A consumer brand that sells low-priced gadgets wants a mini camera quadcopter with propeller guards, made for it under contract. The buyers are beginners of fourteen and over. They fly in the living room and, on calm dry days, in the garden. They will hit walls and land upside down, and expect to pick the craft up and fly on. They film the flight with sound and carry the memory card to a computer; no live picture is needed.

Price sells this product: it is a cheap one, and cost outweighs refinement.

The brand already has a 2.4 GHz handset, and a charger for single 3.7 V lithium cells with a keyed two-pole plug of 2.0 mm pitch. The craft must work with both. Owners carry spare cells and change them without tools. A broken guard is replaced at home with a small screwdriver, without opening the body.

| Need | Target or limit |
|---|---|
| Yearly volume | 100,000 |
| Size over everything, propellers fitted | at most 150 x 150 x 45 mm |
| Mass ready to fly | at most 65 g |
| Full thrust | at least 1.7 times the weight |
| Hover on one charge, while recording | 6 minutes |
| Supply | 3.7 V, 13.5 W in a hover |
| Wall hit at walking pace | 15 N inward on the corner of a guard, no damage |
| Blades | touch neither a flat wall nor, upside down, a flat floor |
| Radio range | 30 m |
| Recording | 640 x 480 video with sound, on a microSD card |

# The design

**What six minutes and 150 mm leave for the propeller**

The mass budget is 51 g. My estimates for the single pieces add up to about 58 g, so I size the drives for 58 g.

I keep 11 mm between neighbouring propeller discs, and 6 mm from a blade tip to the outside of the guard. The craft is then 2D + 23 mm wide. Hover power falls as the propeller grows, so I want the largest D that fits with some room to spare.

| Choice | Taken | Alternative | Why it loses |
|---|---|---|---|
| Propeller | 56 mm, craft 135 wide | 65 mm | 2 x 65 + 23 = 153 mm, over the limit |
| | | 45 mm | 56/45 = 1.24 times the rotor power, about 5 minutes |
| Drive | brushed coreless motor, propeller on its shaft | three-phase brushless motor | six switches per motor instead of one: 24 against 4 |
| Guard | four equal corners joined in a ring | one loop | a mould 135 mm square, and one broken spoke scraps it all |
| Electronics | two boards, the cell between them | one board | the same area at 27 mm wide is 56 long; the hull is that wide inside for only about 38 |

At 13.5 W the cell gives 13.5 / 3.7 = 3.65 A. A 380 mAh pouch lasts 0.38 / 3.65 = 0.104 h, or 6.2 minutes to empty. At 25 C it may give 9.5 A. The firmware holds the total to 8 A.

**Four rotors, no gears**

The motors stand on a 67 mm square. Rotors on one diagonal turn the same way, so that yaw comes from a speed difference between the diagonals. The four axes are alike but for their hand.

| Per rotor | Needed | Given |
|---|---|---|
| Torque in a hover, 17,500 rpm | 0.7 mN m | 1.0 mN m rated |
| Torque at full throttle, about 24,000 rpm | 1.3 mN m | 3.0 mN m peak |
| Grip of the propeller on its shaft | 3.0 mN m | about 6, estimated, with a 0.95 bore on a 1.0 shaft |
| Thrust | 14.5 g in a hover | about 27 g |

Full thrust is 4 x 27 = 108 g, or 1.9 times 58 g. Full throttle exceeds the rated torque, so it is for short bursts. The motor's own sleeve bearings carry the thrust, which is only 0.26 N.

Each 8.5 x 20 can stands on ledges at z = 8, counted from the floor. Crush ribs on an 8.3 circle grip it. The guard's collar slips over its upper end, and a 7.6 lip stops it from lifting. Windows in the pod let air reach the can.

**A bumper that outlines the discs**

The rim lies at z = 28, below the blades. It reaches 67.5 from the craft's centre line; the blade tips reach 61.5. A flat wall, at any lean, meets the rim or a tab before a blade. Tabs rise to z = 37, 1 mm above the propeller hubs, and carry the craft when it lies on its back.

Three petal spokes join rim and cap. The middle one is 4.6 deep at its root and 2.7 at its tip, with ribs about 1.7 wide. The 15 N bend it most from the very top of a tab. The lever to its weakest section, two thirds of the way out, is then 11.1 mm: 166 N mm / 5.4 mm³ = 31 MPa in bending, if it works alone. Depths of 3.3 and 2.2 would bring the ring to about 41 MPa, which is ABS's yield. With the force on the rim the lever is shorter, and I estimate up to 26 MPa for the whole ring. The side petals stay at 2 and 1.6: the stiff middle one takes load off them, and a deeper tip would meet the next guard's link. A harder knock can still break a petal, so the guard is a spare part.

Each guard has a link as its tail, screwed under the next guard's rim.

**A hull wrapped round the cell**

The stack sets the hull's depth:

- belly at z = 3
- recorder board at 7.4, with the card and camera sockets under it
- cell from 10.8 to 18.8
- flight board at 20.3

The shells part at z = 20. The cell slides in from the tail, where a door with two moulded latches closes the bay; pinching two buttons frees it. The camera looks out of the nose through an 8 x 6 oval. The card goes into a slot in the belly, whose sloping roof leads it to the socket.

The battery holder does several jobs under the flight board's four screws. It carries the cell, holds down the recorder board, traps the camera, guides the latches and grips the power lead.

| Piece | Count | Material | Process and what it asks |
|---|---|---|---|
| Lower shell with arms and pods | 1 | ABS | injection moulded; one slide for the lens window |
| Upper shell | 1 | ABS | injection moulded; parted at the seam |
| Battery door | 1 | ABS | injection moulded; two flat slides for the latch slits |
| Battery holder | 1 | ABS | injection moulded; no slides |
| Guard | 4 | ABS | injection moulded; the parting climbs along the petals |
| Propeller, two hands | 4 | PP | injection moulded; orange in front, black behind |
| Foot | 4 | TPE | injection moulded; parted along its axis |
| Battery pad | 1 | foam | cut from adhesive tape with a steel-rule die |
| Flight and recorder boards | 1 each | FR4 | etched and populated |

At 100,000 a year moulding suits every shaped plastic piece, and lets latches, bosses and wire seats come with the shot. Shell walls are 0.95 thick, the flanks that carry the arms 1.3.

Motors, lamps, cell, plugs, camera, card, sockets and 18 tapping screws of 1.4 mm are bought.

**Sixteen leads through four arms**

Each arm carries two motor leads of 0.7 and two lamp leads of 0.5, yet also needs a screw in its middle. The upper shell's spigot, which takes the screw, stands on an island with a 0.9 channel on each side. Each channel takes one pair, stacked. Fences keep the leads in place while the shells close.

All sixteen end on top of the flight board, so they are soldered from above with the hull open. The power lead is pressed into a comb on the holder, so that a pull doesn't reach the solder. The aerial wire lies in the nose.

**Closing it, and opening it again**

1. Feet, motors and lamps go into the lower shell.
2. The camera and recorder board go in, already joined by their flat cable; the holder traps them.
3. The flight board, with its foam pad, is screwed down and the leads are soldered.
4. The upper shell closes; six screws come from below.
5. Four guards are screwed into a ring. It drops over the motors and takes four pod screws.
6. Card, cell and door go in from the tail, then the propellers are pressed on.

To change a guard, the owner pulls off the propellers, drives out the four pod screws, lifts the ring and undoes two link screws. The body stays shut.

**Check against the brief**

| Target | Verdict |
|---|---|
| 100,000 a year | not shown yet: moulding suits it, but cavities, cycle times and assembly hours have to be worked out, with 400,000 guards and as many propellers |
| Low cost | not costed; pieces, moulds and assembly must be priced before release |
| 150 x 150 x 45 mm | met: 135 x 135 x 37 |
| 65 g | expected: 51 g budget, 58 g by adding up the pieces without the larger plug; to be weighed with it |
| Thrust 1.7 times the weight | to be tested; 1.9 expected |
| 6 minutes | to be tested with the larger plug; 6.2 to empty without it, so no reserve, and its mass may bring it below 6; a larger cell, with its bay, has to be worked out |
| 3.7 V, 13.5 W | voltage met; power to be tested |
| 15 N bump | to be tested, on the rim and on the top of a tab; 31 MPa expected in the middle petal, against a yield of 41 |
| Blades clear of wall and floor | met at rest: 6 mm from blade tip to wall, 1 mm from hub to floor, more under the blades; to be tested while the guard bends |
| Flying on after landing upside down | open: the blow on the tabs has to be calculated, then drops tested |
| 30 m, brand's handset | to be tested |
| 640 x 480 with sound | to be tested; the camera gives that size, the frame rate is open |
| Charger's plug | keyed, two poles, 2.0 pitch as asked, but the brand must still tell me its make and polarity; the larger plug needs the adapter lead, which isn't in the model yet |
| Cell changed without tools | met: the plug pulls out by hand, and a pinch of about 4 N frees the door |
| Guard changed from outside | met: six screws, all driven from below, but all four propellers must come off |

These weak spots stay open. The first and the last are questions that the brand must still answer:

- The ring is a bumper and no finger guard. Between the tabs, a finger or a table edge can reach the blades above the rim. A cage would eat up the small reserve of thrust and bar the propellers' way onto their shafts, so box and manual must warn to keep fingers, hair and eyes away from the blades, as is usual for craft of this size. If the brand wants more than a warning, a cage and stronger drives must be designed.
- The small power plug carries more than its catalogue rating. It must give way to one rated for 8 A, at some cost and mass, with a short adapter lead in the box for the charger. Its type and the run of its leads behind the tail have yet to be worked out. Hover power grows with the mass to the power of 1.5, so six minutes let the new pair weigh only about 1 g more than the small one.
- There is no switch; pulling the plug is the only way to cut power. If that won't do, a switch for 8 A must go in.

The model below still has the small plug. That holds up its release: the plug could overheat behind the tail and hurt someone.

design.py (build123d, millimetres) builds the pieces and their assembly, and ends with product, the parts list, where each made piece names the folder of its shop programs. Its other words: bodies: what moves as one, the first standing still; joins: how the copies of a body hold; joints: a tree, each at 0 in the pose drawn; cables: drawn only; order: each copy with the way it comes from, and how far; show: about six seconds of the product at work; yearly: how many are made in a year; spec: the ratings, loads, sizes and flows of such a product; aside: pushed off its place meanwhile; drives: what moves each axis; balances: it walks, flies, swims or balances. Part 1 of 2:

FILE: design.py
"""Mini camera quadcopter with propeller guards. The nose points to -y; +x is the craft's left side."""

import math
from functools import cache

from build123d import *


# ---- Frame
MOTOR_XY = 33.5  # the motors stand on a square
MOTOR_R = MOTOR_XY * math.sqrt(2)
CORNERS = (-45, 225, 135, 45)  # front left, front right, rear right, rear left
SEAM = 20  # height at which the shells meet
WALL, TRAY_WALL, RIB = 0.95, 1.05, 1.3  # of the shells and the caps; of the door and the battery holder; of tall ribs at their root
DRAFT, LEAST_DRAFT = 1.5, 0.6
SLOPE = math.tan(math.radians(DRAFT))

# Rows: place along the body, half width at the seam, height or depth from the seam, fullness (2 an ellipse, 6 nearly square)
NOSE_PLAN = [(-34, 0.9), (-33.6, 2.2), (-32.5, 3.8), (-30, 5.7), (-27.5, 7)]
HULL_PLAN = [(-29, 4.5), (-26.5, 7.8), (-23, 11), (-19.5, 14), (-15, 16), (-10, 17), (0, 17.3), (10, 17.3), (14, 16.9), (19, 15.3), (23, 12.9), (26.5, 10.8), (30, 8.4)]
DECK = [(*p, h, 2.3) for p, h in zip(HULL_PLAN, (1.6, 2.4, 3.3, 4.2, 5, 5.6, 6, 6, 5.8, 5.2, 4.4, 3.5, 2.5))]
FLANKS = [(*p, h, 2.4) for p, h in zip(HULL_PLAN, (2, 3.4, 6, 8.8, 11.2, 12.5, 13, 12.5, 11.3, 9, 6.8, 4.5, 3))]
SPINE = [(*p, h, 2.2) for p, h in zip(NOSE_PLAN, (0.7, 1.2, 2, 3.1, 4))] + [
    (-20, 10, 6.4, 2.8), (-10, 12, 8.5, 3.1), (-2, 12.4, 9.1, 3.2), (10, 11.6, 8.5, 3.2), (20, 9.4, 6.5, 3.2), (26, 7.2, 4.7, 3.2), (31, 5.4, 2.8, 3.2)]
COCKPIT = [(-31.5, 1.8, 1.5, 2.2), (-29.5, 3.2, 3.3, 2.2), (-27.5, 4.4, 4.5, 2.3), (-24.5, 6.1, 5.9, 2.4), (-16, 9.5, 9.1, 2.6), (-10, 10.6, 10.7, 2.7), (-2, 10.9, 11.5, 2.8),
           (10, 9.8, 10.5, 2.8), (20, 7.5, 8, 3), (26, 6.1, 5.7, 3.2), (31, 4.8, 3.5, 3.2)]
KEEL = [(*p, h, 2.2) for p, h in zip(NOSE_PLAN, (0.7, 1.3, 2.3, 4, 5.6))] + [
    (-25.5, 8, 9, 2.5), (-23.5, 9.3, 13, 3), (-21.5, 10.4, 15.3, 3.6), (-18, 11.8, 16.6, 4.6), (-12, 12.9, 17, 5.5), (0, 13, 17, 6), (10, 12.6, 17, 6),
    (15, 12.3, 16.3, 6), (18, 12, 13.8, 6), (20, 11.8, 12, 6), (22, 11.6, 11.7, 6), (25, 11.3, 11.5, 6)]
NOZZLE_X = 7.5
NOZZLE = [(18, 0.7, 5, 2.6), (22, 1.3, 5.8, 2.6), (26, 2, 5.6, 3), (30.5, 2.2, 5.2, 3)]
DECK_END, NOZZLE_END, TAIL_LEAN = 28.7, 29.7, 2
ARM_PLAN = [(10.5, 5.6), (15, 5.4), (20, 4.3), (24, 3.7), (32, 3.3), (36, 3.3), (38.5, 3.7), (40.5, 4.4), (42.5, 5.2)]  # along the diagonal; it flares into the pod
ARM_TOP = [(*p, h, 2.8) for p, h in zip(ARM_PLAN, (4.4, 4.7, 4.5, 4, 3.4, 3.1, 3, 3, 3))]
ARM_BOTTOM = [(*p, h, 2.8) for p, h in zip(ARM_PLAN[1:], (6, 5.2, 4.6, 4.1, 4.6, 6.2, 8.6, 10.5))]
# Pod and cap rows, about the motor: height, reach toward the body, reach outward, half width
POD = [(3, 3.9, 3.9, 3.9), (4, 4.6, 4.4, 4.4), (6, 5.6, 5, 4.9), (8, 6.3, 5.6, 5.4), (12, 6.9, 7.8, 6.2), (16, 7.2, 11.4, 6.9), (18.5, 7.35, 13.3, 7.25), (SEAM, 7.4, 13.9, 7.4)]
CAP = [(SEAM, 7.4, 13.9, 7.4), (22.4, 7.25, 13.6, 7.25), (23.6, 6.85, 12.9, 6.85), (24.3, 5.8, 11.4, 5.8)]
CAP_R, CAP_TOP = CAP[0][1], CAP[-1][0]
BELLY = SEAM - max(row[2] for row in KEEL)

# ---- Tapping screws 1.4, from below; the upper piece's spigot stands on the lower shell's boss
SCREW_D, SCREW_HEAD_D, SCREW_HEAD_H, SCREW_PITCH = 1.4, 2.7, 1.1, 0.45
PILOT_D, CLEAR_D, COUNTERBORE_D = 1.1, 1.6, 2.95
SHELL_SCREW, BOARD_SCREW, LINK_SCREW = 5, 6, 4  # lengths
TIP_ROOM = 0.6
SCREW_SEAT = 16.8
BOSS_TOP = SCREW_SEAT + WALL
BOSS_D, SPIGOT_D, SOCKET_H = 5, 2.9, 0.8
ARM_SCREW_R, ARM_BOSS_Z = 32.7, 15.6
ISLAND_L, ISLAND_SEAT, CHANNEL_W = 6.8, 18.8, 0.9  # the arm's spigot stands on an island, with a channel for two leads on each side
POD_SCREW_U, POD_BOSS_Z = 11.3, 14.8
BODY_SCREWS = [(side * 13.7, 1.5) for side in (1, -1)]

# ---- Lower shell
TAIL_Y = 22.5  # the seam of the battery door
POD_WINDOW_W, POD_WINDOW_V, POD_WINDOW_Z = 4.3, 4.9, (6.2, 11.5)
POD_FLOOR, POD_RIB_TOP, POD_RIB_ANGLES = 4.2, 16.5, (45, 135, 225, 315)
ARM_ROOT_R, ARM_ROOT_WALL = 28, 0.6  # inside this radius the arm's sides are thicker by so much, against knocks
FLANK_WALL = 1.3  # the flanks carry the arms
ARM_SLOT_R, ARM_SLOT_V, ARM_SLOT = 38.4, 2.75, (2.2, 1.2)
VENTS = [[(2, -1.2), (2.9, 2.2), (6.7, 3.8), (5.8, 0.4)], [(4, -9), (4.6, -5), (8.8, -2.2), (8.2, -6.4)]]  # leaves: tip, side, tip, side
CARD_SLOT_W, CARD_SLOT_Y, FUNNEL_ANGLE = 11.8, (12.6, 20.5), 14  # its roof leads the card to the socket
DIMPLE_AT, DIMPLE, DIMPLE_DEPTH = (6.2, 7.8), (2.6, 4.6), 0.5
SLIT_X, SLIT_Y, SLIT_TOP = -10.2, (11.2, 17), 10.4
LENS_Z, LENS_WINDOW, BEZEL_Y, BEZEL_LEAN = 12, (8, 6), -25.7, 22
TAIL_SLOT_Y, TAIL_SLOT = 27.1, (8.6, 1.1)
AIR_HOLE_X, AIR_HOLE_Y, AIR_HOLE_D = 9.8, -6, 1.1  # beside the cockpit

# ---- Motor, 8.5 x 20 coreless
MOTOR_D, MOTOR_L, MOTOR_NOSE_D, SHAFT_D, SHAFT_OUT = 8.5, 20, 3, 1, 5
MOTOR_TOP = 28
MOTOR_SEAT = MOTOR_TOP - MOTOR_L
PRESS = 0.04  # interference of the light seats, on the diameter
CRUSH, CRUSH_RIB_D = 0.2, 0.5  # the ribs that grip the can in its pod: their interference on the diameter, and their size
COLLAR_PLAY = 0.1  # the guard slips over the can

# ---- Guard, about its motor: x outward
COLLAR_D, COLLAR_FOOT, COLLAR_TOP, LIP_D = 10.6, 22.5, 28.9, 7.6  # its foot, inside the cap
LAMP_U, LAMP_D, LAMP_FLANGE_D, LAMP_FLANGE_T, LAMP_LEG_PITCH, LAMP_LEG = 7.7, 3, 3.8, 1, 2.54, 2.5
CRADLE_U, CRADLE_W = 6, 3.4  # the lamp's cradle in the pod: its inner end, and the room between its cheeks
RIM_U, RIM_R, RIM_W, RIM_H, RIM_Z, RIM_ANGLE = 4.5, 29.4, 2.8, 3, 28, 73.5
RIM_END = (RIM_U + RIM_R * math.cos(math.radians(RIM_ANGLE)), RIM_R * math.sin(math.radians(RIM_ANGLE)))
RIM_BOTTOM = RIM_Z - RIM_H / 2
END_D, END_TOP = 4.2, 30
TAB_FOOT, TAB_HEAD, TAB_TOP, TAB_T = 17.5, 9.5, 37, 1.2
PETAL_RIB, PETAL_W, PETAL_Z = 1.7, 7.2, (21.2, 28.1)
MIDDLE_DEPTHS, SIDE_DEPTHS = (4.6, 2.7), (2, 1.6)  # of the petals at root and tip: 15 N on the top of a tab bends the middle one to 31 MPa, if it works alone
PETALS = [((10, 0), (RIM_U + RIM_R, 0), 4.2, 3, MIDDLE_DEPTHS),  # root, tip, start of the eye, half width at the tip, depths
          *[((4, side * 5.5), (RIM_END[0], side * RIM_END[1]), 2.2, 1.8, SIDE_DEPTHS) for side in (1, -1)]]
WEB_AT, WEB_R, WEB_Z = (13.5, 8), 4.7, (21.5, 23)  # the round blend between two petals: its middle, radius and heights

# ---- Link: the tail of each guard, which is screwed under the next
LINK_W, LINK_T, LINK_ANGLE, LINK_BEND_R, LINK_ROOT = 3.4, 1.6, 28.5, 9, 7
LINK_HALF = (MOTOR_R + RIM_END[0] - RIM_END[1]) / math.sqrt(2)
LINK_Y = (MOTOR_R + RIM_END[0] + RIM_END[1]) / math.sqrt(2)
LINK_SPIGOT, LINK_BOSS_T = 0.9, 1.8  # the next guard's spigot stands in the link's boss

# ---- Propeller
PROP_D, PROP_PITCH, BLADE_T = 56, 36, 0.8
HUB_D, HUB_H, HUB_Z, BLADE_Z = 4.4, 6.7, 29.3, 3  # the blade's height counts from the hub's underside
BLADE = [(1.3, 2.6), (3.5, 3.7), (7, 5.6), (11, 7.2), (15, 8.2), (19, 8.2), (22.5, 7.3), (25, 5.9), (26.7, 4.3), (27.6, 2.7), (PROP_D / 2, 1.3)]  # radius, width in plan
BLADE_STEEPEST = 30
BORE_D, BORE_L = SHAFT_D - 0.05, MOTOR_TOP + SHAFT_OUT - HUB_Z  # a plain press fit, which holds 6 mN m when warm and relaxed
PROP_ANGLES = (50, 135, 48, 143)

# ---- Foot
FOOT_D, FOOT_H = 5, POD[0][0]
STEM_D, STEM_HEAD_D, STEM_TOP = 3, 3.7, POD_FLOOR + 1.5

# ---- Battery, its holder and its door
CELL_W, CELL_L, CELL_T, CELL_FRONT, CELL_Z = 17, 40, 8, -15.2, 10.8  # the length is the pouch's 38 and its protection board
BAY_W, BAY_H = CELL_W + 0.6, CELL_T + 0.9  # room for a cell that has swollen by a tenth
HOLDER_FRONT, HOLDER_REAR, EAR_Z, EAR_D = CELL_FRONT - 0.3, 18.3, 18.6, 3.8
HOLDER_NOTCH_X, HOLDER_NOTCH_Y, HOLDER_NOTCH_Z, HOLDER_WINDOW_W = (3.5, 7.8), (-5, 7), 12.6, 13
BRIDGE_Y = (18.7, 21)  # the holder's bridge over the cell, which carries the comb
PAD_W, PAD_Y, PAD_T, PAD_CORNER = 15, (-13, 18.3), 2, 2
DOOR_W, DOOR_END, DOOR_BOTTOM, DOOR_RISE, DOOR_ROUND, DOOR_GAP = 21.8, 28.7, 8.4, 20, 3.4, 0.1  # the rise of its underside is an angle
DOOR_FRONT = TAIL_Y + DOOR_GAP
GRIP_Y, GRIP = 24, (8.5, 1.2)  # the ridge on the door, and the notch in front of its seam
LATCH_T, LATCH_H, LATCH_Z, LATCH_Y, LATCH_TIP, LATCH_PLAY, BARB = 1.1, 3.4, 12.8, 14.2, 12.1, 0.15, 0.6
LATCH_X = BAY_W / 2 + 0.55  # at the barb it has 0.6 to bend in beside a cell of 17.5, and needs 0.5
JAMB_X = LATCH_X + LATCH_T + 0.1
LEAD_NOTCH_X, LEAD_NOTCH_Z = 8, LATCH_Z + LATCH_H
LATCH_SLIT, BUTTON_X, BUTTON_Y = 1, 11.7, (22.9, 24.7)  # the slit under each latch, and the button by which it is pinched
LEAD_IN = 0.5

# ---- Boards and camera
BOARD_T, BOARD_NOTCH_R = 0.8, 2
FLIGHT_Z, FLIGHT_W, FLIGHT_Y = 20.3, 27, (-15.2, 18.5)
FLIGHT_TOP = FLIGHT_Z + BOARD_T
BOARD_SCREWS = [(side * 11.6, y) for y in (-7.5, 9.5) for side in (1, -1)]
RECORDER_Z, RECORDER_W, RECORDER_Y = 7.4, 18.6, (-15.4, 16.9)  # both sockets hang under it
RECORDER_PEGS, RECORDER_PEG_D = [(side * 7.5, -13.6) for side in (1, -1)], 1.2
RECORDER_LEDGE_X, RECORDER_LEDGE_Y = 8.2, 9.5
HOLDER_LEGS, HOLDER_LEG_D = [(side * 8.4, y) for y in (-11.6, RECORDER_LEDGE_Y) for side in (1, -1)], 1.6
CAMERA_W, CAMERA_Y, CAMERA_T, BARREL_D, BARREL_L = 8, -21, 3.5, 5.6, 3.8
FLAT_SOCKET, FLAT_SOCKET_Y, FLAT_CABLE_W = (15.1, 5.6, 2), -9.2, 12.5  # Hirose FH12, 24 ways
CARD, CARD_RIDGE = (11, 15, 0.7), (1.4, 1)  # microSD; its grip ridge: length, and thickness over it
CARD_SOCKET, CARD_MOUTH_Y, CARD_SOCKET_X = (13.85, 15.95, 1.68), 16.2, 0.425  # Hirose DM3AT, whose body lies so far beside the card's middle
CARD_LIFT, CARD_OUT = 0.5, 1.6  # the card's distance from the board, and its end beyond the mouth; a push of 0.8 lets it spring out by 4
CARD_SOCKET_Y, CARD_Y = CARD_MOUTH_Y - CARD_SOCKET[1] / 2, CARD_MOUTH_Y + CARD_OUT - CARD[1] / 2

PLUG_AT, PLUG_TURN, PLUG_PITCH = (-0.7, 37.6, 15), 7, 2
PLUG_L, PLUG_W, PLUG_H, PLUG_OUT, PLUG_NOSE = 10.5, 4, 6, 1.5, (2.8, 4.6)
SLEEVE_L, SLEEVE_T = 3, 0.25

# ---- Wires and the pads that they are soldered on, all on top of the boards
POWER_WIRE, MOTOR_WIRE, THIN_WIRE, FLAT_CABLE = 1.2, 0.7, 0.5, 0.15
WIRE_X, WIRE_Y = 11.9, {-1: (-14.1, -12.6, -11.2, -10), 1: (16, 14.5, 13.1, 11.9)}  # along the board's sides, in front and at the rear: the motor's plus and minus, the lamp's plus and minus
POWER_PADS = [(1.3, 13.6), (-1.3, 13.6)]  # plus, minus; the comb's slots lie in line with them
COMB_SLOT, COMB_H = POWER_WIRE - 0.15, 2.2
FEED_Y, FEED_X = (-4.9, -3.4, -1.9), (-12.1, -8)  # the recorder's three wires: plus, minus, trigger; at the flight board and at the recorder
AERIAL_PAD = (1.9, -12.7)


# ---- Lofts

def faired(rows, count, crowd=0):
    """Rows on curves that pass through the given ones and never overshoot them: at even steps, or crowded toward the ends, which keeps a long loft calm."""
    steps = [math.hypot(b[0] - a[0], max(abs(v - u) for u, v in zip(a[1:3], b[1:3]))) for a, b in zip(rows, rows[1:])]
    rates = [[(v - u) / h for u, v in zip(a, b)] for a, b, h in zip(rows, rows[1:], steps)]
    slopes = [rates[0], *([2 * p * q / (p + q) if p * q > 0 else 0 for p, q in zip(a, b)] for a, b in zip(rates, rates[1:])), rates[-1]]
    out = []
    for i in range(count):
        share = i / (count - 1)
        s, k = sum(steps) * ((1 - crowd) * share + crowd * math.sin(share * math.pi / 2) ** 2), 0
        while k < len(steps) - 1 and s > steps[k]:
            s, k = s - steps[k], k + 1
        t, h = s / steps[k], steps[k]
        out.append([(1 + 2 * t) * (1 - t) ** 2 * a + t * (1 - t) ** 2 * h * p + t * t * (3 - 2 * t) * b + t * t * (t - 1) * h * q
                    for a, b, p, q in zip(rows[k], rows[k + 1], slopes[k], slopes[k + 1])])
    return out


def inset(rows, wall, sizes):
    """The rows of the room behind a wall of even thickness; sizes are the columns that shrink."""
    fine = faired(rows, 300)
    shrunk = lambda at, i: min(r[i] - math.sqrt(wall ** 2 - (r[0] - at) ** 2) for r in fine if abs(r[0] - at) < wall)
    return [[shrunk(r[0], i) if i in sizes else v for i, v in enumerate(r)] for r in fine[::4] + fine[-1:]]


def arch(y, half, high, fullness, base, way, lean):
    """One section: an arch on a level line, whose legs lean in by the draft."""
    turns = [k * math.pi / 400 for k in range(401)]
    rise = [abs(math.sin(t)) ** (2 / fullness) if 0 < k < 400 else 0 for k, t in enumerate(turns)]
    lean = min(lean * high, 0.4 * half)
    fine = [Vector((half - lean * r) * math.copysign(abs(math.cos(t)) ** (2 / fullness), math.cos(t)), y, base + way * high * r) for t, r in zip(turns, rise)]
    run = [0]
    for a, b in zip(fine, fine[1:]):
        run.append(run[-1] + (b - a).length)
    points = [fine[0]]
    for k in range(1, 16):
        s = run[-1] * k / 16
        i = max(j for j, v in enumerate(run) if v <= s)
        points.append(fine[i] + (fine[i + 1] - fine[i]) * ((s - run[i]) / (run[i + 1] - run[i])))
    ends = [Vector(-lean, 0, sign * way * high).normalized() * (run[-1] / 16) for sign in (1, -1)]
    return Wire([Edge.make_spline(points + [fine[-1]], ends, parameters=list(range(17)), scale=False), Edge.make_line(fine[-1], fine[0])])


def half_body(rows, way, wall=0):
    """A smooth body along y, above (way 1) or below (-1) the seam. With a wall: its room, which reaches a little past the seam."""
    past = 0.3 * bool(wall)
    if wall:
        rows = [r for r in inset(rows, wall, (1, 2)) if rows[0][0] + wall <= r[0] <= rows[-1][0] - wall and min(r[1:3]) > 0.5]
    rows = faired(rows, 30 if rows[-1][0] - rows[0][0] > 40 else 24, 0.7)
    return Solid.make_loft([arch(y, half, high + past, n, SEAM - way * past, way, 1.5 * SLOPE) for y, half, high, n in rows])


def egg(z, inward, outward, half):
    """A level section of a pod: round toward the body, pointed outward."""
    point = 0.42 * max(1 - half / outward, 0)
    turns = [math.pi + k * math.pi / 10 for k in range(20)]
    spots = [(outward * math.cos(t), half * math.sin(t) * (1 - point * math.cos(t) ** 2), z) if math.cos(t) > 0 else (inward * math.cos(t), half * math.sin(t), z) for t in turns]
    return Wire([Edge.make_spline(spots, periodic=True, parameters=list(range(21)))])


def egg_body(rows):
    return Solid.make_loft([egg(*r) for r in faired(rows, 12)])


def taper(d, z0, z1, draft=DRAFT):
    """An upright round of diameter d at z0, which narrows toward z1 by the draft."""
    far = d / 2 - abs(z1 - z0) * math.tan(math.radians(draft))
    return Solid.make_cone(d / 2, far, abs(z1 - z0), Plane((0, 0, z0), x_dir=(1, 0, 0), z_dir=(0, 0, z1 - z0)))


def rod(d, z0, z1):
    return Solid.make_cylinder(d / 2, z1 - z0, Plane((0, 0, z0)))


def crush_rib(z0, z1):
    """An upright round rib, pointed at z0, where the mating piece comes in."""
    d, point = CRUSH_RIB_D, z0 + math.copysign(2 * CRUSH_RIB_D, z1 - z0)
    with BuildPart() as rib:
        with BuildSketch(Plane.XZ):
            Polygon((0, z0), (d / 8, z0), (d / 2, point), (d / 2, z1), (0, z1), align=None)
        revolve(axis=Axis.Z)
    return rib.part


def block(xs, ys, z0, z1, draft=DRAFT, corner=0):
    """A block with the given sides at z0, which narrows toward z1 by the draft."""
    with BuildPart() as part:
        for z, less in ((z0, 0), (z1, 2 * abs(z1 - z0) * math.tan(math.radians(draft)))):
            with BuildSketch(Plane((sum(xs) / 2, sum(ys) / 2, z))) as outline:
                Rectangle(abs(xs[1] - xs[0]) - less, abs(ys[1] - ys[0]) - less)
                if corner:
                    fillet(outline.vertices(), corner)
        loft(ruled=True)
    return part.part


def profile_bar(xs, *outline):
    """A bar along x, with that outline in y and z."""
    with BuildPart() as part:
        with BuildSketch(Plane.YZ.offset(min(xs))):
            Polygon(*outline, align=None)
        extrude(amount=abs(xs[1] - xs[0]), dir=(1, 0, 0))
    return part.part


def about(size, middle=0):
    return middle - size / 2, middle + size / 2


def polar(radius, angle, z=0):
    return radius * math.cos(math.radians(angle)), radius * math.sin(math.radians(angle)), z


ARMS = [Rot(0, 0, angle - 90) for angle in CORNERS]  # y runs out along the arm
PODS = [Location(polar(MOTOR_R, angle), (0, 0, angle)) for angle in CORNERS]  # x points outward
LINKS = [Rot(0, 0, 90 * k) * Pos(0, LINK_Y, RIM_BOTTOM) for k in range(4)]  # x runs from a link's root to its screw
LINK_ON_GUARD = PODS[2].inverse() * LINKS[0]
ARM_SCREWS = [polar(ARM_SCREW_R, angle)[:2] for angle in CORNERS]
POD_SCREWS = [polar(MOTOR_R + POD_SCREW_U, angle)[:2] for angle in CORNERS]
PILOT_TOP = SCREW_SEAT + SHELL_SCREW + TIP_ROOM


def behind(y, lean=-LEAST_DRAFT):
    """All that lies behind a tail face through y at the seam, whose top leans forward by that angle."""
    return Location((0, y, SEAM), (lean, 0, 0)) * Solid.make_box(60, 30, 60, Plane((-30, 0, -30)))


def spigot(root=SEAM, tip=BOSS_TOP):
    """The hanging end of a screw boss, which stands on the piece below."""
    with BuildPart() as part:
        add(taper(SPIGOT_D, root, tip, 1))
        add(rod(PILOT_D, tip, root), mode=Mode.SUBTRACT)
        chamfer(part.edges().group_by(Axis.Z)[0], 0.15)
    return part.part


# ---- Lower shell

def oval(size, y0, y1, draft):
    """An oval on the lens axis, of that size at y0, which widens toward y1 by the draft."""
    with BuildPart() as part:
        for y, more in ((y0, 0), (y1, abs(y1 - y0) * math.tan(math.radians(draft)))):
            with BuildSketch(Plane((0, y, LENS_Z), x_dir=(1, 0, 0), z_dir=(0, -1, 0))):
                Ellipse(size[0] / 2 + more, size[1] / 2 + more)
        loft(ruled=True)
    return part.part


def bezel():
    """The raised ring round the lens; its face leans as the chin does."""
    with BuildPart() as part:
        add(oval([v + 1.7 for v in LENS_WINDOW], BEZEL_Y - 2, CAMERA_Y, 4))
        split(bisect_by=Plane(Location((0, BEZEL_Y, LENS_Z), (BEZEL_LEAN - 90, 0, 0))))
    return part.part


def under_funnel(lift=0):
    """All that lies under the roof of the card's slot, or so far above it. The roof ends at the recorder's edge, level with the socket's mouth."""
    y, z, run = RECORDER_Y[1] + 0.15, RECORDER_Z - CARD_LIFT + 0.1 + lift, 4.5
    return profile_bar(about(DOOR_W), (0, 0), (y + run, 0), (y + run, z + run * math.tan(math.radians(FUNNEL_ANGLE))), (y, z), (0, z))


@cache
def lower_outside():
    """The lower shell as a solid, with all that is sunk into it from below."""
    with BuildPart() as part:
        add(half_body(KEEL, -1))
        add(half_body(FLANKS, -1))
        add(behind(TAIL_Y), mode=Mode.SUBTRACT)
        add(bezel())
        add([place * lower_limb_outside() for place in ARMS])
        with Locations(*ARM_SCREWS, *POD_SCREWS, *BODY_SCREWS):
            add(taper(COUNTERBORE_D + 0.25, BELLY, SCREW_SEAT, LEAST_DRAFT), mode=Mode.SUBTRACT)
        for places, seat in ((ARM_SCREWS, ISLAND_SEAT), (POD_SCREWS + BODY_SCREWS, BOSS_TOP)):
            with Locations(*places):
                add(rod(CLEAR_D, BELLY, seat + 0.2), mode=Mode.SUBTRACT)
        with BuildSketch(Plane.XY.offset(BELLY - 1)):
            for leaf in VENTS:
                with BuildLine():
                    ThreePointArc(*leaf[:3])
                    ThreePointArc(*leaf[2:], leaf[0])
                make_face()
            mirror(about=Plane.YZ)
        extrude(amount=3.2, mode=Mode.SUBTRACT)  # vents
        add(block(about(CARD_SLOT_W), CARD_SLOT_Y, BELLY - 0.5, CELL_Z, 1, 0.6) & under_funnel(), mode=Mode.SUBTRACT)  # the memory card's slot
        add(block(about(GRIP[0]), about(2 * GRIP[1] - 0.4, TAIL_Y), DOOR_BOTTOM - 1, DOOR_BOTTOM + 0.5, 5), mode=Mode.SUBTRACT)  # the notch at the door's seam
        add(block(*map(about, DIMPLE, DIMPLE_AT), BELLY - 1, BELLY + DIMPLE_DEPTH, corner=0.5), mode=Mode.SUBTRACT)
        add(block((SLIT_X - 4, SLIT_X), SLIT_Y, BELLY, SLIT_TOP, LEAST_DRAFT, 0.4), mode=Mode.SUBTRACT)  # the slit in the keel's right side
    return part.part


@cache
def lower_limb_outside():
    """One arm with its pod, along y."""
    pod = Location((0, MOTOR_R, 0), (0, 0, 90))
    with BuildPart() as part:
        add(half_body(ARM_BOTTOM, -1))
        add(pod * egg_body(POD))
        for y, z in ((ARM_SCREW_R, ARM_BOSS_Z), (MOTOR_R + POD_SCREW_U, POD_BOSS_Z)):
            add(Pos(0, y) * taper(BOSS_D + 0.1, SEAM - 0.2, z, LEAST_DRAFT))
        add(pod * rod(STEM_D, FOOT_H - 1, POD_FLOOR + 0.5), mode=Mode.SUBTRACT)
        for side in (1, -1):  # the upper part of each window, and the slots beside the pod
            add(pod * block(about(POD_WINDOW_W + 0.2), (side * (POD_WINDOW_V - 0.1), side * 9), *POD_WINDOW_Z, 1), mode=Mode.SUBTRACT)
            add(block((side * (ARM_SLOT_V - ARM_SLOT[1] / 2), side * 5), about(ARM_SLOT[0] + 0.2, ARM_SLOT_R), 12, SEAM - 2, 1), mode=Mode.SUBTRACT)
    return part.part


def motor_rib():
    """One of the four ribs that centre the motor, with a lead-in, a crush rib and the ledge that carries the can."""
    face = MOTOR_D / 2 + 0.03
    with BuildPart() as part:
        add(block((face, 9), about(WALL + 0.25), POD_FLOOR - 1, POD_RIB_TOP, LEAST_DRAFT))
        chamfer(part.edges().group_by(Axis.Z)[-1].sort_by(Axis.X)[0], 0.7)
        add(block((MOTOR_D / 2 - 1.1, 6), about(WALL), POD_FLOOR - 1, MOTOR_SEAT, LEAST_DRAFT))
        add(Pos((MOTOR_D - CRUSH + CRUSH_RIB_D) / 2, 0) * crush_rib(POD_RIB_TOP - 0.9, MOTOR_SEAT - 0.5))
    return part.part


def lamp_cradle():
    """Two cheeks round the lamp's flange, and a rib under it that parts its legs."""
    seat = SEAM - LAMP_FLANGE_T
    with BuildPart() as part:
        for side in (1, -1):
            add(block((CRADLE_U, POD_SCREW_U - 1.9), (side * (CRADLE_W / 2 - 0.1), side * (CRADLE_W / 2 + 1.05)), MOTOR_SEAT, SEAM - 0.1, LEAST_DRAFT))
        add(Pos(LAMP_U, 0) * taper(LAMP_FLANGE_D + 0.2, SEAM, seat, 4), mode=Mode.SUBTRACT)
        add(block((CRADLE_U, POD_SCREW_U - 1.9), about(WALL + 0.2), MOTOR_SEAT, seat, LEAST_DRAFT))
    return part.part


def arm_channels():
    """The room beside the arm's screw boss, about the screw."""
    with BuildPart() as part:
        add(block(about(SPIGOT_D + 2 * CHANNEL_W + 0.05), about(ISLAND_L + 2), SEAM + 0.2, BOSS_TOP, LEAST_DRAFT))
        fillet(part.edges().group_by(Axis.Z)[0].filter_by(Axis.Y), 0.6)
    return part.part


def arm_island():
    """The spigot's seat between two fences, which keep the leads in their channels while the shells close."""
    with BuildPart() as part:
        add(block(about(SPIGOT_D + 0.05), about(ISLAND_L), ARM_BOSS_Z, SEAM - 0.1, LEAST_DRAFT, 1.3))
        add(block(about(BOSS_D), about(SPIGOT_D + 0.35), SEAM, ISLAND_SEAT, 4), mode=Mode.SUBTRACT)
    return part.part


@cache
def lower_limb_inside():
    """The room in one arm and its pod, along y, with the seats of the motor and the lamp, and the screw bosses."""
    pod = Location((0, MOTOR_R, 0), (0, 0, 90))
    rows = [r for r in inset(POD + [(SEAM + 1.5, CAP_R + 0.1, CAP[0][2] + 0.1, CAP_R + 0.1)], WALL, (1, 2, 3)) if POD_FLOOR <= r[0] <= SEAM + 0.45]
    rows[0][0] = POD_FLOOR
    with BuildPart() as part:
        arm = [(y, half - ARM_ROOT_WALL * (y < ARM_ROOT_R), high, n) for y, half, high, n in ARM_BOTTOM]
        add(half_body(arm + [(ARM_BOTTOM[-1][0] + 1.5, ARM_BOTTOM[-1][1], 11.5, 2.8)], -1, WALL))
        add(pod * egg_body(rows))
        add(pod * block(about(POD_WINDOW_W + 0.25), about(2 * POD_WINDOW_V + 0.4), SEAM + 0.1, POD_WINDOW_Z[0], LEAST_DRAFT))  # the lower part of the windows
        add([pod * Rot(0, 0, angle) * motor_rib() for angle in POD_RIB_ANGLES], mode=Mode.SUBTRACT)
        with Locations((0, ARM_SCREW_R)):
            add(arm_channels())
            add(taper(BOSS_D + 0.1, ARM_BOSS_Z, BOSS_TOP), mode=Mode.SUBTRACT)
            add(arm_island(), mode=Mode.SUBTRACT)
        add(pod * lamp_cradle(), mode=Mode.SUBTRACT)
        with Locations((0, MOTOR_R + POD_SCREW_U)):
            add(taper(BOSS_D + 0.4, POD_BOSS_Z - 3, BOSS_TOP + SOCKET_H), mode=Mode.SUBTRACT)
            add(taper(SPIGOT_D + 0.3, SEAM + 0.2, BOSS_TOP, 2))
    return part.part


def bay_mouth():
    """The way in for the cell, and beside it for the latches, with a lead-in on the sill and the jambs."""
    half, latch_floor = BAY_W / 2 + 0.2, LATCH_Z - LATCH_PLAY
    with BuildPart() as part:
        add(block(about(2 * half), (RECORDER_Y[1], TAIL_Y + 1.5), LATCH_Z + 1, CELL_Z, 1))
        for width, z in ((2 * half - 0.2, CELL_Z), (2 * JAMB_X - 0.1, latch_floor)):
            add(profile_bar(about(width), (TAIL_Y - 2 * LEAD_IN, z + LEAD_IN), (TAIL_Y + 0.2, z - LEAD_IN - 0.2), (TAIL_Y + 0.2, z + LEAD_IN)))
        with BuildSketch(Plane.XY.offset(latch_floor)):
            Polygon((0, TAIL_Y - 1), (JAMB_X - 0.2, TAIL_Y - 1), (JAMB_X + LEAD_IN, TAIL_Y + 0.3), (0, TAIL_Y + 0.3), align=None)
            mirror(about=Plane.YZ)
        extrude(amount=SEAM + 0.1 - latch_floor, dir=(0, 0, 1), taper=-LEAST_DRAFT)
    return part.part


@cache
def lower_inside():
    """The room in the lower shell, with its bosses and ribs."""
    camera_bottom, socket_floor, curb = LENS_Z - CAMERA_W / 2, RECORDER_Z - CARD_SOCKET[2] - 0.1, about(CARD_SLOT_W + 2 * WALL)
    with BuildPart() as part:
        add(half_body(KEEL, -1, WALL))
        add(half_body(FLANKS, -1, FLANK_WALL))
        add(behind(TAIL_Y - RIB), mode=Mode.SUBTRACT)
        add(block(about(2 * JAMB_X + 0.4), (HOLDER_REAR, TAIL_Y + 2), SEAM + 0.2, LATCH_Z - 0.4, LEAST_DRAFT))
        add([place * lower_limb_inside() for place in ARMS])
        for side in (1, -1):
            add(block((side * (JAMB_X - 0.07), side * (JAMB_X + 1.1)), (LATCH_Y, TAIL_Y + 3), 8, LEAD_NOTCH_Z + 0.2, LEAST_DRAFT), mode=Mode.SUBTRACT)  # jambs for the door's latches,
            add(block((side * (BAY_W / 2 - 0.2), side * (JAMB_X + 0.6)), (RECORDER_Y[1] + 0.6, TAIL_Y + 2.5), BELLY, LATCH_Z - LATCH_PLAY, LEAST_DRAFT), mode=Mode.SUBTRACT)  # and shelves under them
            add(block((side * (CAMERA_W / 2 + 0.05), side * (CAMERA_W / 2 + 1.25)), (CAMERA_Y - 5, CAMERA_Y + CAMERA_T), BELLY, LENS_Z + 1, LEAST_DRAFT), mode=Mode.SUBTRACT)  # the camera's cheeks,
            add(block((side * (CAMERA_W / 2 - 0.7), side * (CAMERA_W / 2 + 0.5)), (CAMERA_Y - 5, CAMERA_Y + CAMERA_T - 1), BELLY, camera_bottom, LEAST_DRAFT), mode=Mode.SUBTRACT)  # ledges
            add(block((side * (CAMERA_W / 2 - 0.9), side * (CAMERA_W / 2 + 0.6)), (CAMERA_Y - 5, CAMERA_Y), BELLY, LENS_Z - 2.2, LEAST_DRAFT), mode=Mode.SUBTRACT)  # and stops
            add(block((side * RECORDER_LEDGE_X, side * 12), about(RIB - 0.2, RECORDER_LEDGE_Y), BELLY, RECORDER_Z, LEAST_DRAFT), mode=Mode.SUBTRACT)  # a ledge for the recorder
        add(bay_mouth())
        add(block(about(CARD_SOCKET[0] + 0.4, CARD_SOCKET_X), (CARD_SLOT_Y[0], CARD_MOUTH_Y + 0.15), RECORDER_Z + 1, socket_floor, LEAST_DRAFT))  # room for the card's socket,
        add(block(curb, (CARD_SLOT_Y[0] - WALL, CARD_MOUTH_Y + 0.5), BELLY, socket_floor), mode=Mode.SUBTRACT)  # a curb that shuts the gap under it,
        add(block(curb, (RECORDER_Y[1] + 0.1, TAIL_Y - 1), BELLY, CELL_Z, LEAST_DRAFT) & under_funnel(WALL + 0.1), mode=Mode.SUBTRACT)  # and the roof that shuts the gap over it
        with Locations(*BODY_SCREWS):
            add(taper(BOSS_D + 0.4, BELLY, BOSS_TOP + SOCKET_H, LEAST_DRAFT), mode=Mode.SUBTRACT)
            add(taper(SPIGOT_D + 0.2, BOSS_TOP + SOCKET_H + 0.5, BOSS_TOP, 4))
        with Locations(*BOARD_SCREWS):
            add(taper(SPIGOT_D + 0.55, BELLY + 2, EAR_Z, 1), mode=Mode.SUBTRACT)
            add(rod(PILOT_D, FLIGHT_TOP - BOARD_SCREW - TIP_ROOM, SEAM))
        with Locations(*RECORDER_PEGS):
            add(taper(2.3, BELLY, RECORDER_Z), mode=Mode.SUBTRACT)
            add(taper(RECORDER_PEG_D + 0.1, BELLY, RECORDER_Z + BOARD_T + 0.8, LEAST_DRAFT), mode=Mode.SUBTRACT)
        add(block(about(DIMPLE[0] + 1.6, DIMPLE_AT[0]), about(DIMPLE[1] + 1.6, DIMPLE_AT[1]), BELLY, BELLY + DIMPLE_DEPTH + WALL), mode=Mode.SUBTRACT)
    return part.part


def lens_window():
    """The oval opening in front of the camera."""
    return oval(LENS_WINDOW, CAMERA_Y - 0.7, BEZEL_Y - 10, LEAST_DRAFT)


def make_lower_shell():
    with BuildPart() as shell:
        add(lower_outside())
        add(lower_inside(), mode=Mode.SUBTRACT)
        add(lens_window(), mode=Mode.SUBTRACT)
    return shell.part


# ---- Upper shell

@cache
def upper_outside():
    """The upper shell as a solid: deck, spine, cockpit, tail nozzles and the arms, which end against the motor caps."""
    with BuildPart() as part:
        add(half_body(SPINE, 1))
        add(half_body(COCKPIT, 1))
        add(half_body(DECK, 1))
        add(behind(DECK_END, TAIL_LEAN), mode=Mode.SUBTRACT)
        with Locations((NOZZLE_X, 0), (-NOZZLE_X, 0)):
            add(half_body(NOZZLE, 1))
        add(behind(NOZZLE_END, TAIL_LEAN), mode=Mode.SUBTRACT)
        with Locations(*ARMS):
            add(half_body(ARM_TOP, 1))
        with Locations(*PODS):
            add(taper(2 * CAP_R + 0.35, CAP_TOP, SEAM - 1, LEAST_DRAFT), mode=Mode.SUBTRACT)
        add(block(about(TAIL_SLOT[0]), about(TAIL_SLOT[1], TAIL_SLOT_Y), SEAM + 7, SEAM + 2, LEAST_DRAFT, 0.4), mode=Mode.SUBTRACT)
        with Locations((AIR_HOLE_X, AIR_HOLE_Y), (-AIR_HOLE_X, AIR_HOLE_Y)):
            add(taper(AIR_HOLE_D + 0.1, SEAM + 10, SEAM + 4, LEAST_DRAFT), mode=Mode.SUBTRACT)
    return part.part


@cache
def upper_inside():
    """The room in the upper shell, with its screw bosses and the rib that keeps the power lead down in the comb."""
    arm_end = MOTOR_R - CAP_R - 0.1
    with BuildPart() as part:
        add(half_body(SPINE, 1, WALL))
        add(half_body(COCKPIT, 1, WALL))
        add(half_body(DECK, 1, WALL))
        add(behind(DECK_END - WALL, TAIL_LEAN), mode=Mode.SUBTRACT)
        with Locations(*ARMS):
            add(half_body(ARM_TOP[:-2] + [(arm_end, *ARM_TOP[-3][1:])], 1, WALL))
        with Locations(*ARM_SCREWS, *BODY_SCREWS):
            add(taper(SPIGOT_D + 0.25, SEAM + 6, SEAM - 1, 1), mode=Mode.SUBTRACT)
            add(rod(PILOT_D, SEAM - 0.5, PILOT_TOP))
        add(block(about(4 * POWER_PADS[0][0]), about(WALL + 0.1, sum(BRIDGE_Y) / 2), SEAM + 8, FLIGHT_TOP + COMB_H + 0.2, LEAST_DRAFT), mode=Mode.SUBTRACT)
    return part.part


def upper_spigots():
    return [Pos(*at) * spigot(tip=tip) for places, tip in ((ARM_SCREWS, ISLAND_SEAT), (BODY_SCREWS, BOSS_TOP)) for at in places]


def make_upper_shell():
    with BuildPart() as shell:
        add(upper_outside())
        add(upper_inside(), mode=Mode.SUBTRACT)
        add(upper_spigots())
    return shell.part


# ---- Guard

def petal_plane(root, tip):
    """The middle plane of a petal, rising from the cap to the rim, and the petal's length."""
    along = Vector(*tip, PETAL_Z[1]) - Vector(*root, PETAL_Z[0])
    across = Vector(0, 0, 1).cross(along)
    return Plane((*root, PETAL_Z[0]), x_dir=along, z_dir=along.cross(across)), along.length


def petal(root, tip, eye_start, tip_half, depths):
    """A spoke of two bowed ribs round a long eye, deepest at its root."""
    plane, length = petal_plane(root, tip)
    eye_end, widest, eye = length - 3.4, 0.42 * length, PETAL_W / 2 - PETAL_RIB
    with BuildPart() as part:
        with BuildSketch(plane):
            with BuildLine():
                Spline((0, 3.9), (eye_start + 1.5, 3.4), (widest, PETAL_W / 2), (0.65 * length, 3.25), (eye_end, max(2.4, tip_half - 0.2)), (length, tip_half))
                mirror(about=Plane.XZ)
                Line((0, 3.9), (0, -3.9))
                Line((length, tip_half), (length, -tip_half))
            make_face()
            with BuildSketch(mode=Mode.SUBTRACT) as opening:
                with BuildLine():
                    ThreePointArc((eye_start, eye - 0.35), (widest, eye), (eye_end, 0.75))
                    mirror(about=Plane.XZ)
                    Line((eye_start, eye - 0.35), (eye_start, 0.35 - eye))
                    Line((eye_end, 0.75), (eye_end, -0.75))
                make_face()
                fillet(opening.vertices().group_by(Axis.X)[0], 1.5)
                fillet(opening.vertices().group_by(Axis.X)[-1], 0.7)
        extrude(amount=depths[0], both=True)
        flanks = [Plane(plane.location * Rot(turn, 0, 0) * Location((0, 0, depths[0] / 2), (0, math.degrees(math.atan((depths[0] - depths[1]) / 2 / length)), 0))) for turn in (0, 180)]
        for flank in flanks:
            split(bisect_by=flank, keep=Keep.BOTTOM)
        flats = part.faces().filter_by(GeomType.PLANE).sort_by(SortBy.AREA)[-2:]
        ends = [e for f in flats for e in f.outer_wire().edges().filter_by(GeomType.LINE)]
        fillet([e for f in flats for e in f.edges() if e not in ends], 0.55)
    return part.part


def web_outline():
    """The blends between the petals, at the cap."""
    u, v = WEB_AT
    with BuildSketch() as outline:
        Polygon((u - WEB_R - 1.8, v - WEB_R - 0.7), (u, v - WEB_R - 0.7), WEB_AT, (u - WEB_R - 0.2, v + 1.7), (u - WEB_R - 1.8, v - 3), align=None)
        with Locations(WEB_AT):
            Circle(WEB_R, mode=Mode.SUBTRACT)
        mirror(about=Plane.XZ)
    return outline.sketch


def guard_tab():
    """The upright tab on the rim's corner, on which the craft lands when it turns over."""
    outer = RIM_R + RIM_W / 2 + 0.15
    with BuildPart() as part:
        with BuildSketch(Plane.XZ):
            Polygon((outer - TAB_T - 0.35, RIM_Z), (outer - TAB_T, RIM_BOTTOM + 0.4), (outer - 0.4, RIM_BOTTOM + 0.4), (outer, RIM_Z), (outer - 0.15, TAB_TOP + 1), (outer - TAB_T, TAB_TOP + 1), align=None)
        revolve(axis=Axis.Z)
        with BuildSketch(Plane.YZ) as outline:
            Polygon((0.4 - TAB_FOOT / 2, RIM_BOTTOM), (TAB_FOOT / 2 - 0.4, RIM_BOTTOM), (TAB_FOOT / 2, RIM_Z), (TAB_HEAD / 2, TAB_TOP), (-TAB_HEAD / 2, TAB_TOP), (-TAB_FOOT / 2, RIM_Z), align=None)
            fillet(outline.vertices().group_by(Axis.Y)[-1], 1.2)
        extrude(amount=2 * RIM_R, mode=Mode.INTERSECT)
    return Pos(RIM_U, 0) * part.part


def rim_end():
    """The knob at each end of the rim."""
    with BuildPart() as part:
        with BuildSketch(Plane.XZ) as profile:
            Polygon((0, RIM_BOTTOM), (END_D / 2, RIM_BOTTOM), (END_D / 2, RIM_Z), (END_D / 2 - 0.15, END_TOP), (0, END_TOP), align=None)
            fillet(profile.vertices().group_by(Axis.Y)[-1].sort_by(Axis.X)[-1], 0.8)
        revolve(axis=Axis.Z)
    return part.part


def link_outline():
    with BuildSketch() as outline:
        with BuildLine():
            FilletPolyline((-LINK_HALF, 0), (0, -LINK_HALF * math.tan(math.radians(LINK_ANGLE))), (LINK_HALF, 0), radius=LINK_BEND_R)
            offset(amount=LINK_W / 2)
        make_face()
    return outline.sketch


def link_seat():
    """The seat for the next guard's spigot: a square V, open toward the link's end, so that the last guard slides into the ring straight."""
    reach = about(2 * BOSS_D, BOSS_D - SPIGOT_D / 2 - 0.1)
    return Rot(0, 0, -45) * block(reach, reach, 0, -LINK_SPIGOT, DRAFT, SPIGOT_D / 2)


def link():
    """The guard's tail. Its top lies on z = 0; at -x it rises into the rim, at +x is the boss of its screw."""
    rise = RIM_Z - RIM_BOTTOM
    with BuildPart() as part:
        extrude(link_outline(), amount=rise, dir=(0, 0, 1))
        ramp = Location((-LINK_HALF, 0, 0), (0, 0, -LINK_ANGLE)) * Location((LINK_ROOT, 0, 0), (0, math.degrees(math.atan(rise / (LINK_ROOT - END_D / 2))), 0))
        split(bisect_by=Plane(ramp), keep=Keep.BOTTOM)
        extrude(link_outline(), amount=LINK_T, dir=(0, 0, -1), taper=2)
        fillet(part.edges().group_by(Axis.Z)[0], 0.4)
        add(Pos(-LINK_HALF, 0) * taper(END_D, 0, -LINK_T))
        with Locations((LINK_HALF, 0)):
            add(taper(BOSS_D, 0, -LINK_BOSS_T))
            add(link_seat(), mode=Mode.SUBTRACT)
            add(rod(CLEAR_D, -LINK_BOSS_T, 0), mode=Mode.SUBTRACT)
    return part.part


def cap_room(wall=WALL):
    rows = [(SEAM - 0.5, *(v + 0.03 for v in CAP[0][1:])), *CAP[1:]]
    return egg_body([r for r in inset(rows, wall, (1, 2, 3)) if r[0] <= CAP_TOP - wall])


def make_guard():
    with BuildPart() as guard:
        add(egg_body(CAP))
        add([petal(*p) for p in PETALS])
        split(bisect_by=Plane.XY.offset(SEAM))
        extrude(Pos(0, 0, WEB_Z[0]) * web_outline(), amount=WEB_Z[1] - WEB_Z[0], dir=(0, 0, 1))
        with BuildSketch(Plane((RIM_U, 0, 0), x_dir=polar(1, -RIM_ANGLE), z_dir=polar(1, -RIM_ANGLE - 90))):
            with Locations((RIM_R, RIM_Z + 0.05)):
                RectangleRounded(RIM_W, RIM_H - 0.1, 1.35)
        revolve(axis=Axis((RIM_U, 0, 0), (0, 0, 1)), revolution_arc=2 * RIM_ANGLE)
        add(guard_tab())
        with Locations(RIM_END, (RIM_END[0], -RIM_END[1])):
            add(rim_end())
        add(LINK_ON_GUARD * link())
        add(cap_room(), mode=Mode.SUBTRACT)
        with BuildSketch(Plane.XZ) as collar:
            Polygon((0, COLLAR_FOOT), (COLLAR_D / 2 - 0.05, COLLAR_FOOT), (COLLAR_D / 2, CAP_TOP - 0.8), (COLLAR_D / 2 + 0.35, CAP_TOP - 0.8), (COLLAR_D / 2 + 0.35, CAP_TOP - 0.1), (COLLAR_D / 2, CAP_TOP + 0.6),
                    (COLLAR_D / 2 - 0.1, COLLAR_TOP), (0, COLLAR_TOP), align=None)
            fillet(collar.vertices().group_by(Axis.Y)[-1].sort_by(Axis.X)[-1], 0.5)
        revolve(axis=Axis.Z)
        add(Pos(LAMP_U, 0) * taper(LAMP_D + 2, CAP_TOP - 0.7, SEAM, 1))  # the sleeve that keeps the lamp in its cradle
        add(Pos(POD_SCREW_U, 0) * taper(SPIGOT_D + 0.4, CAP_TOP - 0.9, SEAM, 1))
        add(Pos(POD_SCREW_U, 0) * spigot())
        with BuildSketch(Plane.XZ):  # lead-in, bore and the lip that keeps the motor down
            bore = (MOTOR_D + COLLAR_PLAY) / 2
            Polygon((0, COLLAR_FOOT), (bore + LEAD_IN, COLLAR_FOOT), (bore + 0.06, COLLAR_FOOT + 0.8), (bore, MOTOR_TOP - 0.1), (bore - 0.1, MOTOR_TOP), (LIP_D / 2, MOTOR_TOP), (LIP_D / 2, COLLAR_TOP), (0, COLLAR_TOP), align=None)
        revolve(axis=Axis.Z, mode=Mode.SUBTRACT)
        with Locations((LAMP_U, 0)):
            add(taper(LAMP_D + 0.3, SEAM, CAP_TOP + 0.2, LEAST_DRAFT), mode=Mode.SUBTRACT)
        add(Pos(POD_SCREW_U, 0) * rod(PILOT_D, SEAM, PILOT_TOP), mode=Mode.SUBTRACT)
        add(Pos(*RIM_END) * spigot(RIM_BOTTOM, RIM_BOTTOM - LINK_SPIGOT))
        add(Pos(*RIM_END) * rod(PILOT_D, RIM_BOTTOM, RIM_BOTTOM - LINK_BOSS_T + LINK_SCREW + TIP_ROOM), mode=Mode.SUBTRACT)
    return guard.part


# ---- Propellers

def blade_plane(radius):
    """The plane of a blade's section, turned by its pitch angle; the +y edge leads and stands higher."""
    angle = math.radians(min(math.degrees(math.atan(PROP_PITCH / (2 * math.pi * radius))), BLADE_STEEPEST))
    return Plane((radius, 0, BLADE_Z), x_dir=(0, math.cos(angle), math.sin(angle)), z_dir=(1, 0, 0)), math.cos(angle)


def blade():
    """One blade along +x, of a slightly cambered section."""
    sections = []
    for radius, width, _ in faired([(*row, 0) for row in BLADE], 18):
        plane, foreshortening = blade_plane(radius)
        half, thick = width / foreshortening / 2, BLADE_T * (1 + 0.5 * max(1 - radius / 10, 0))
        turns = [math.pi / 2 + k * math.pi / 8 for k in range(16)]
        points = [(half * math.cos(t), thick / 2 * math.copysign(abs(math.sin(t)) ** 0.6, math.sin(t)) + 0.04 * half * math.sin(t) ** 2) for t in turns]
        sections.append(plane * Wire([Edge.make_spline(points, periodic=True, parameters=list(range(17)))]))
    return Solid.make_loft(sections)


def make_propeller_ccw():
    """It lifts when it turns anticlockwise, seen from above."""
    with BuildPart() as propeller:
        with BuildSketch(Plane.XZ) as hub:
            Polygon((0, 0), (HUB_D / 2 - 0.1, 0), (HUB_D / 2, BLADE_Z), (HUB_D / 2 - 0.15, HUB_H), (0, HUB_H), align=None)
            fillet(hub.vertices().group_by(Axis.Y)[-1].sort_by(Axis.X)[-1], 1.8)
        revolve(axis=Axis.Z)
        with PolarLocations(0, 2):
            add(blade())
        add(rod(BORE_D, 0, BORE_L), mode=Mode.SUBTRACT)
        add(taper(SHAFT_D + 0.5, 0, 0.35, 45), mode=Mode.SUBTRACT)  # lead-in
    return propeller.part


def make_propeller_cw():
    with BuildPart() as propeller:
        add(make_propeller_ccw())
        mirror(about=Plane.XZ, mode=Mode.REPLACE)
    return propeller.part


def make_foot():
    """A soft pad, whose headed stem is pushed through the pod's floor."""
    with BuildPart() as foot:
        with BuildSketch(Plane.XZ) as profile:
            Polygon((0, 0), (FOOT_D / 2 - 0.3, 0), (FOOT_D / 2, FOOT_H), (STEM_D / 2, FOOT_H), (STEM_D / 2, POD_FLOOR), (STEM_HEAD_D / 2, POD_FLOOR),
                    (STEM_HEAD_D / 2, POD_FLOOR + 0.3), (STEM_D / 2 - 0.3, STEM_TOP), (0, STEM_TOP), align=None)
            fillet(profile.vertices().group_by(Axis.Y)[0].sort_by(Axis.X)[-1], 0.8)
        revolve(axis=Axis.Z)
    return foot.part


# ---- Battery door and holder

def door_body(wall=0):
    """The door as a solid, longer and higher than it is; with a wall: its room."""
    with BuildPart() as part:
        add(block(about(DOOR_W - 2 * wall), (TAIL_Y - 6 + wall, DOOR_END - wall), SEAM + bool(wall), DOOR_BOTTOM - 3))
        split(bisect_by=Plane(Location((0, TAIL_Y, DOOR_BOTTOM), (DOOR_RISE, 0, 0))).offset(wall))
        fillet([e for e in part.edges() if e.center().Z < SEAM - 1 and e.center().Y > TAIL_Y - 3], DOOR_ROUND - wall)
    return part.part

def door_inside():
    """The room in the door, with the roots of the latches, the ribs behind the cell, the notches for the leads and a lead-in along its top."""
    with BuildPart() as part:
        add(door_body(TRAY_WALL))
        for side in (1, -1):
            add(block((side * (LATCH_X - 0.1), side * 12), (TAIL_Y - 1, TAIL_Y + 2), DOOR_BOTTOM, LEAD_NOTCH_Z + 0.5, LEAST_DRAFT), mode=Mode.SUBTRACT)
            add(block(about(RIB, side * 2.5), (CELL_FRONT + CELL_L + 0.2, DOOR_END + 1), DOOR_BOTTOM, LEAD_NOTCH_Z + 1, LEAST_DRAFT), mode=Mode.SUBTRACT)
        add(behind(DOOR_FRONT, LEAST_DRAFT), mode=Mode.INTERSECT)
        for side in (1, -1):
            add(block((side * LEAD_NOTCH_X, side * 13), (LATCH_Y - 4, DOOR_END + 1), SEAM + 0.5, LEAD_NOTCH_Z))
        edge = DOOR_END - TRAY_WALL + LEAD_IN
        add(profile_bar(about(2 * LEAD_NOTCH_X + 1), (edge + 0.2, SEAM + 0.2), (edge - 1, SEAM + 0.2), (edge - 1, SEAM - 1)))
    return part.part


def latch_slit(side):
    """It frees a latch from the door's lower wall, so that it bends about the rear corner."""
    ys = (TAIL_Y - 1, DOOR_END + 1)
    return Location((0, 0, LATCH_Z - LATCH_SLIT / 2), (0, side * 90, 0)) * block(about(LATCH_SLIT + 0.15), ys, DOOR_W / 2 + 1.5, LEAD_NOTCH_X, 1)


def make_battery_door():
    """Its barbs are square, so that the cell can't knock it off; a pinch of 4 N on both buttons frees them."""
    outer, barb_y = LATCH_X + LATCH_T, LATCH_Y - 0.05
    with BuildPart() as door:
        add(door_body())
        z = DOOR_BOTTOM + (GRIP_Y - TAIL_Y) * math.tan(math.radians(DOOR_RISE))
        add(block(about(GRIP[0]), about(GRIP[1], GRIP_Y), z + 0.5, z - 0.45, 12))  # a ridge for the thumb
        add(behind(DOOR_FRONT, LEAST_DRAFT), mode=Mode.INTERSECT)
        add(door_inside(), mode=Mode.SUBTRACT)
        with BuildSketch(Plane.XY.offset(LEAD_NOTCH_Z)):  # the latches
            Polygon((LATCH_X, DOOR_FRONT + 1), (LATCH_X, LATCH_Y), (LATCH_X + 0.25, LATCH_TIP), (outer - 0.35, LATCH_TIP),
                    (outer + BARB, barb_y - 0.5), (outer + BARB, barb_y), (outer, barb_y), (outer, DOOR_FRONT + 1), align=None)
            mirror(about=Plane.YZ)
        extrude(amount=LATCH_H, dir=(0, 0, -1), taper=LEAST_DRAFT)
        chamfer(door.edges().filter_by(Axis.X).group_by(Axis.Y)[1], LEAD_IN)
        for side in (1, -1):
            add(block((side * (outer - 0.5), side * BUTTON_X), BUTTON_Y, LEAD_NOTCH_Z, LATCH_Z - 0.2, corner=0.5))
            add(latch_slit(side), mode=Mode.SUBTRACT)
    return door.part


def holder_inside():
    """The bay of the cell, the windows in its floor and walls, and the screw holes."""
    with BuildPart() as part:
        add(block(about(BAY_W + 0.2), (HOLDER_FRONT - 0.1, HOLDER_REAR + 0.2), FLIGHT_Z, CELL_Z, LEAST_DRAFT))
        add(profile_bar(about(BAY_W - 0.2), (HOLDER_REAR - 2, CELL_Z + 0.25), (HOLDER_REAR + 0.1, CELL_Z - LEAD_IN), (HOLDER_REAR + 0.1, CELL_Z + 0.25)))
        add(block(about(BAY_W + 6), HOLDER_NOTCH_Y, FLIGHT_Z, HOLDER_NOTCH_Z, 8))
        for side in (1, -1):
            add(block([side * x for x in HOLDER_NOTCH_X], about(5, HOLDER_FRONT), FLIGHT_Z, HOLDER_NOTCH_Z + 1, 3))
        for ys in ((-12.8, -1), (1, 15)):  # they save weight and let air reach the cell
            add(block(about(HOLDER_WINDOW_W), ys, CELL_Z + 0.5, CELL_Z - WALL, corner=2))
        with Locations(*BOARD_SCREWS):
            add(rod(CLEAR_D, EAR_Z, FLIGHT_Z))
    return part.part


def comb():
    """Two slots, open upward and in line with the power pads. The lead is pressed into them before the shells close, so that a pull doesn't reach the solder."""
    top = FLIGHT_TOP + COMB_H
    with BuildPart() as part:
        add(block(about(2 * POWER_PADS[0][0] + COMB_SLOT + 2 * TRAY_WALL + 0.1), (BRIDGE_Y[0] + 0.1, BRIDGE_Y[1] - 0.1), FLIGHT_Z, top, 1))
        for x, _ in POWER_PADS:
            add(block(about(COMB_SLOT + 0.03, x), about(8, BRIDGE_Y[0]), top, FLIGHT_TOP, LEAST_DRAFT), mode=Mode.SUBTRACT)
        chamfer(part.edges().group_by(Axis.Z)[-1].filter_by(Axis.Y).sort_by(Axis.X)[1:-1], 0.4)
    return part.part


def make_battery_holder():
    """A tray for the cell, which also holds the recorder board down and the camera in, guides the door's latches and grips the power lead."""
    floor, camera_back, camera_top = CELL_Z - WALL, CAMERA_Y + CAMERA_T, LENS_Z + CAMERA_W / 2
    wall_end, rail_z, rail_x = LATCH_TIP - 0.6, LEAD_NOTCH_Z + LATCH_PLAY, LATCH_X + TRAY_WALL
    with BuildPart() as holder:
        add(block(about(BAY_W + 2 * TRAY_WALL + 0.2), (HOLDER_FRONT - TRAY_WALL - 0.1, wall_end), FLIGHT_Z, floor, LEAST_DRAFT))
        add(block(about(CELL_W - 1), (wall_end - 1, HOLDER_REAR), CELL_Z, floor))
        for x, y in BOARD_SCREWS:  # ears
            add(Pos(x, y) * taper(EAR_D, FLIGHT_Z, EAR_Z))
            add(block((math.copysign(BAY_W / 2 + 0.3, x), x), about(EAR_D - 0.4, y), FLIGHT_Z, EAR_Z))
        for side in (1, -1):  # two hooks behind and over the camera
            hook = profile_bar(about(2, side * 2.3), (HOLDER_FRONT - 0.5, FLIGHT_Z), (CAMERA_Y + 1, FLIGHT_Z), (CAMERA_Y + 1.2, camera_top + 0.05), (camera_back, camera_top + 0.05),
                               (camera_back + 0.1, floor + 0.8), (camera_back + 0.7, floor), (HOLDER_FRONT - 0.5, floor))
            add(hook & block(about(TRAY_WALL + 0.2, side * 2.3), (CAMERA_Y, HOLDER_FRONT), FLIGHT_Z + 0.5, floor - 0.5, LEAST_DRAFT))
        for side in (1, -1):  # rails over the door's latches
            rail = profile_bar((side * BAY_W / 2, side * JAMB_X), (wall_end - 1, FLIGHT_Z), (wall_end - 1, rail_z), (BRIDGE_Y[1] - 1, rail_z), (BRIDGE_Y[1], rail_z + 0.8), (BRIDGE_Y[1] + 0.1, FLIGHT_Z))
            add(rail & block((side * (LATCH_X - 0.05), side * rail_x), (0, TAIL_Y), FLIGHT_Z, rail_z - 1, LEAST_DRAFT))
        roof = CELL_Z + BAY_H
        add(profile_bar(about(2 * rail_x - 0.4), (BRIDGE_Y[0], roof), (BRIDGE_Y[1] - 0.8, roof), (BRIDGE_Y[1], FLIGHT_Z - 0.1), (BRIDGE_Y[1], roof + TRAY_WALL), (BRIDGE_Y[0], roof + TRAY_WALL)))
        add(comb())
        with Locations(*HOLDER_LEGS):
            add(taper(HOLDER_LEG_D, floor, RECORDER_Z + BOARD_T))
        add(holder_inside(), mode=Mode.SUBTRACT)
    return holder.part


def make_battery_pad():
    """Self-adhesive soft foam under the flight board. The cell squeezes it by a quarter: it keeps the pouch off the board, holds it still, and gives as it swells."""
    with BuildPart() as pad:
        with BuildSketch():
            with Locations((0, sum(PAD_Y) / 2)):
                RectangleRounded(PAD_W, PAD_Y[1] - PAD_Y[0], PAD_CORNER)
        extrude(amount=PAD_T)
    return pad.part
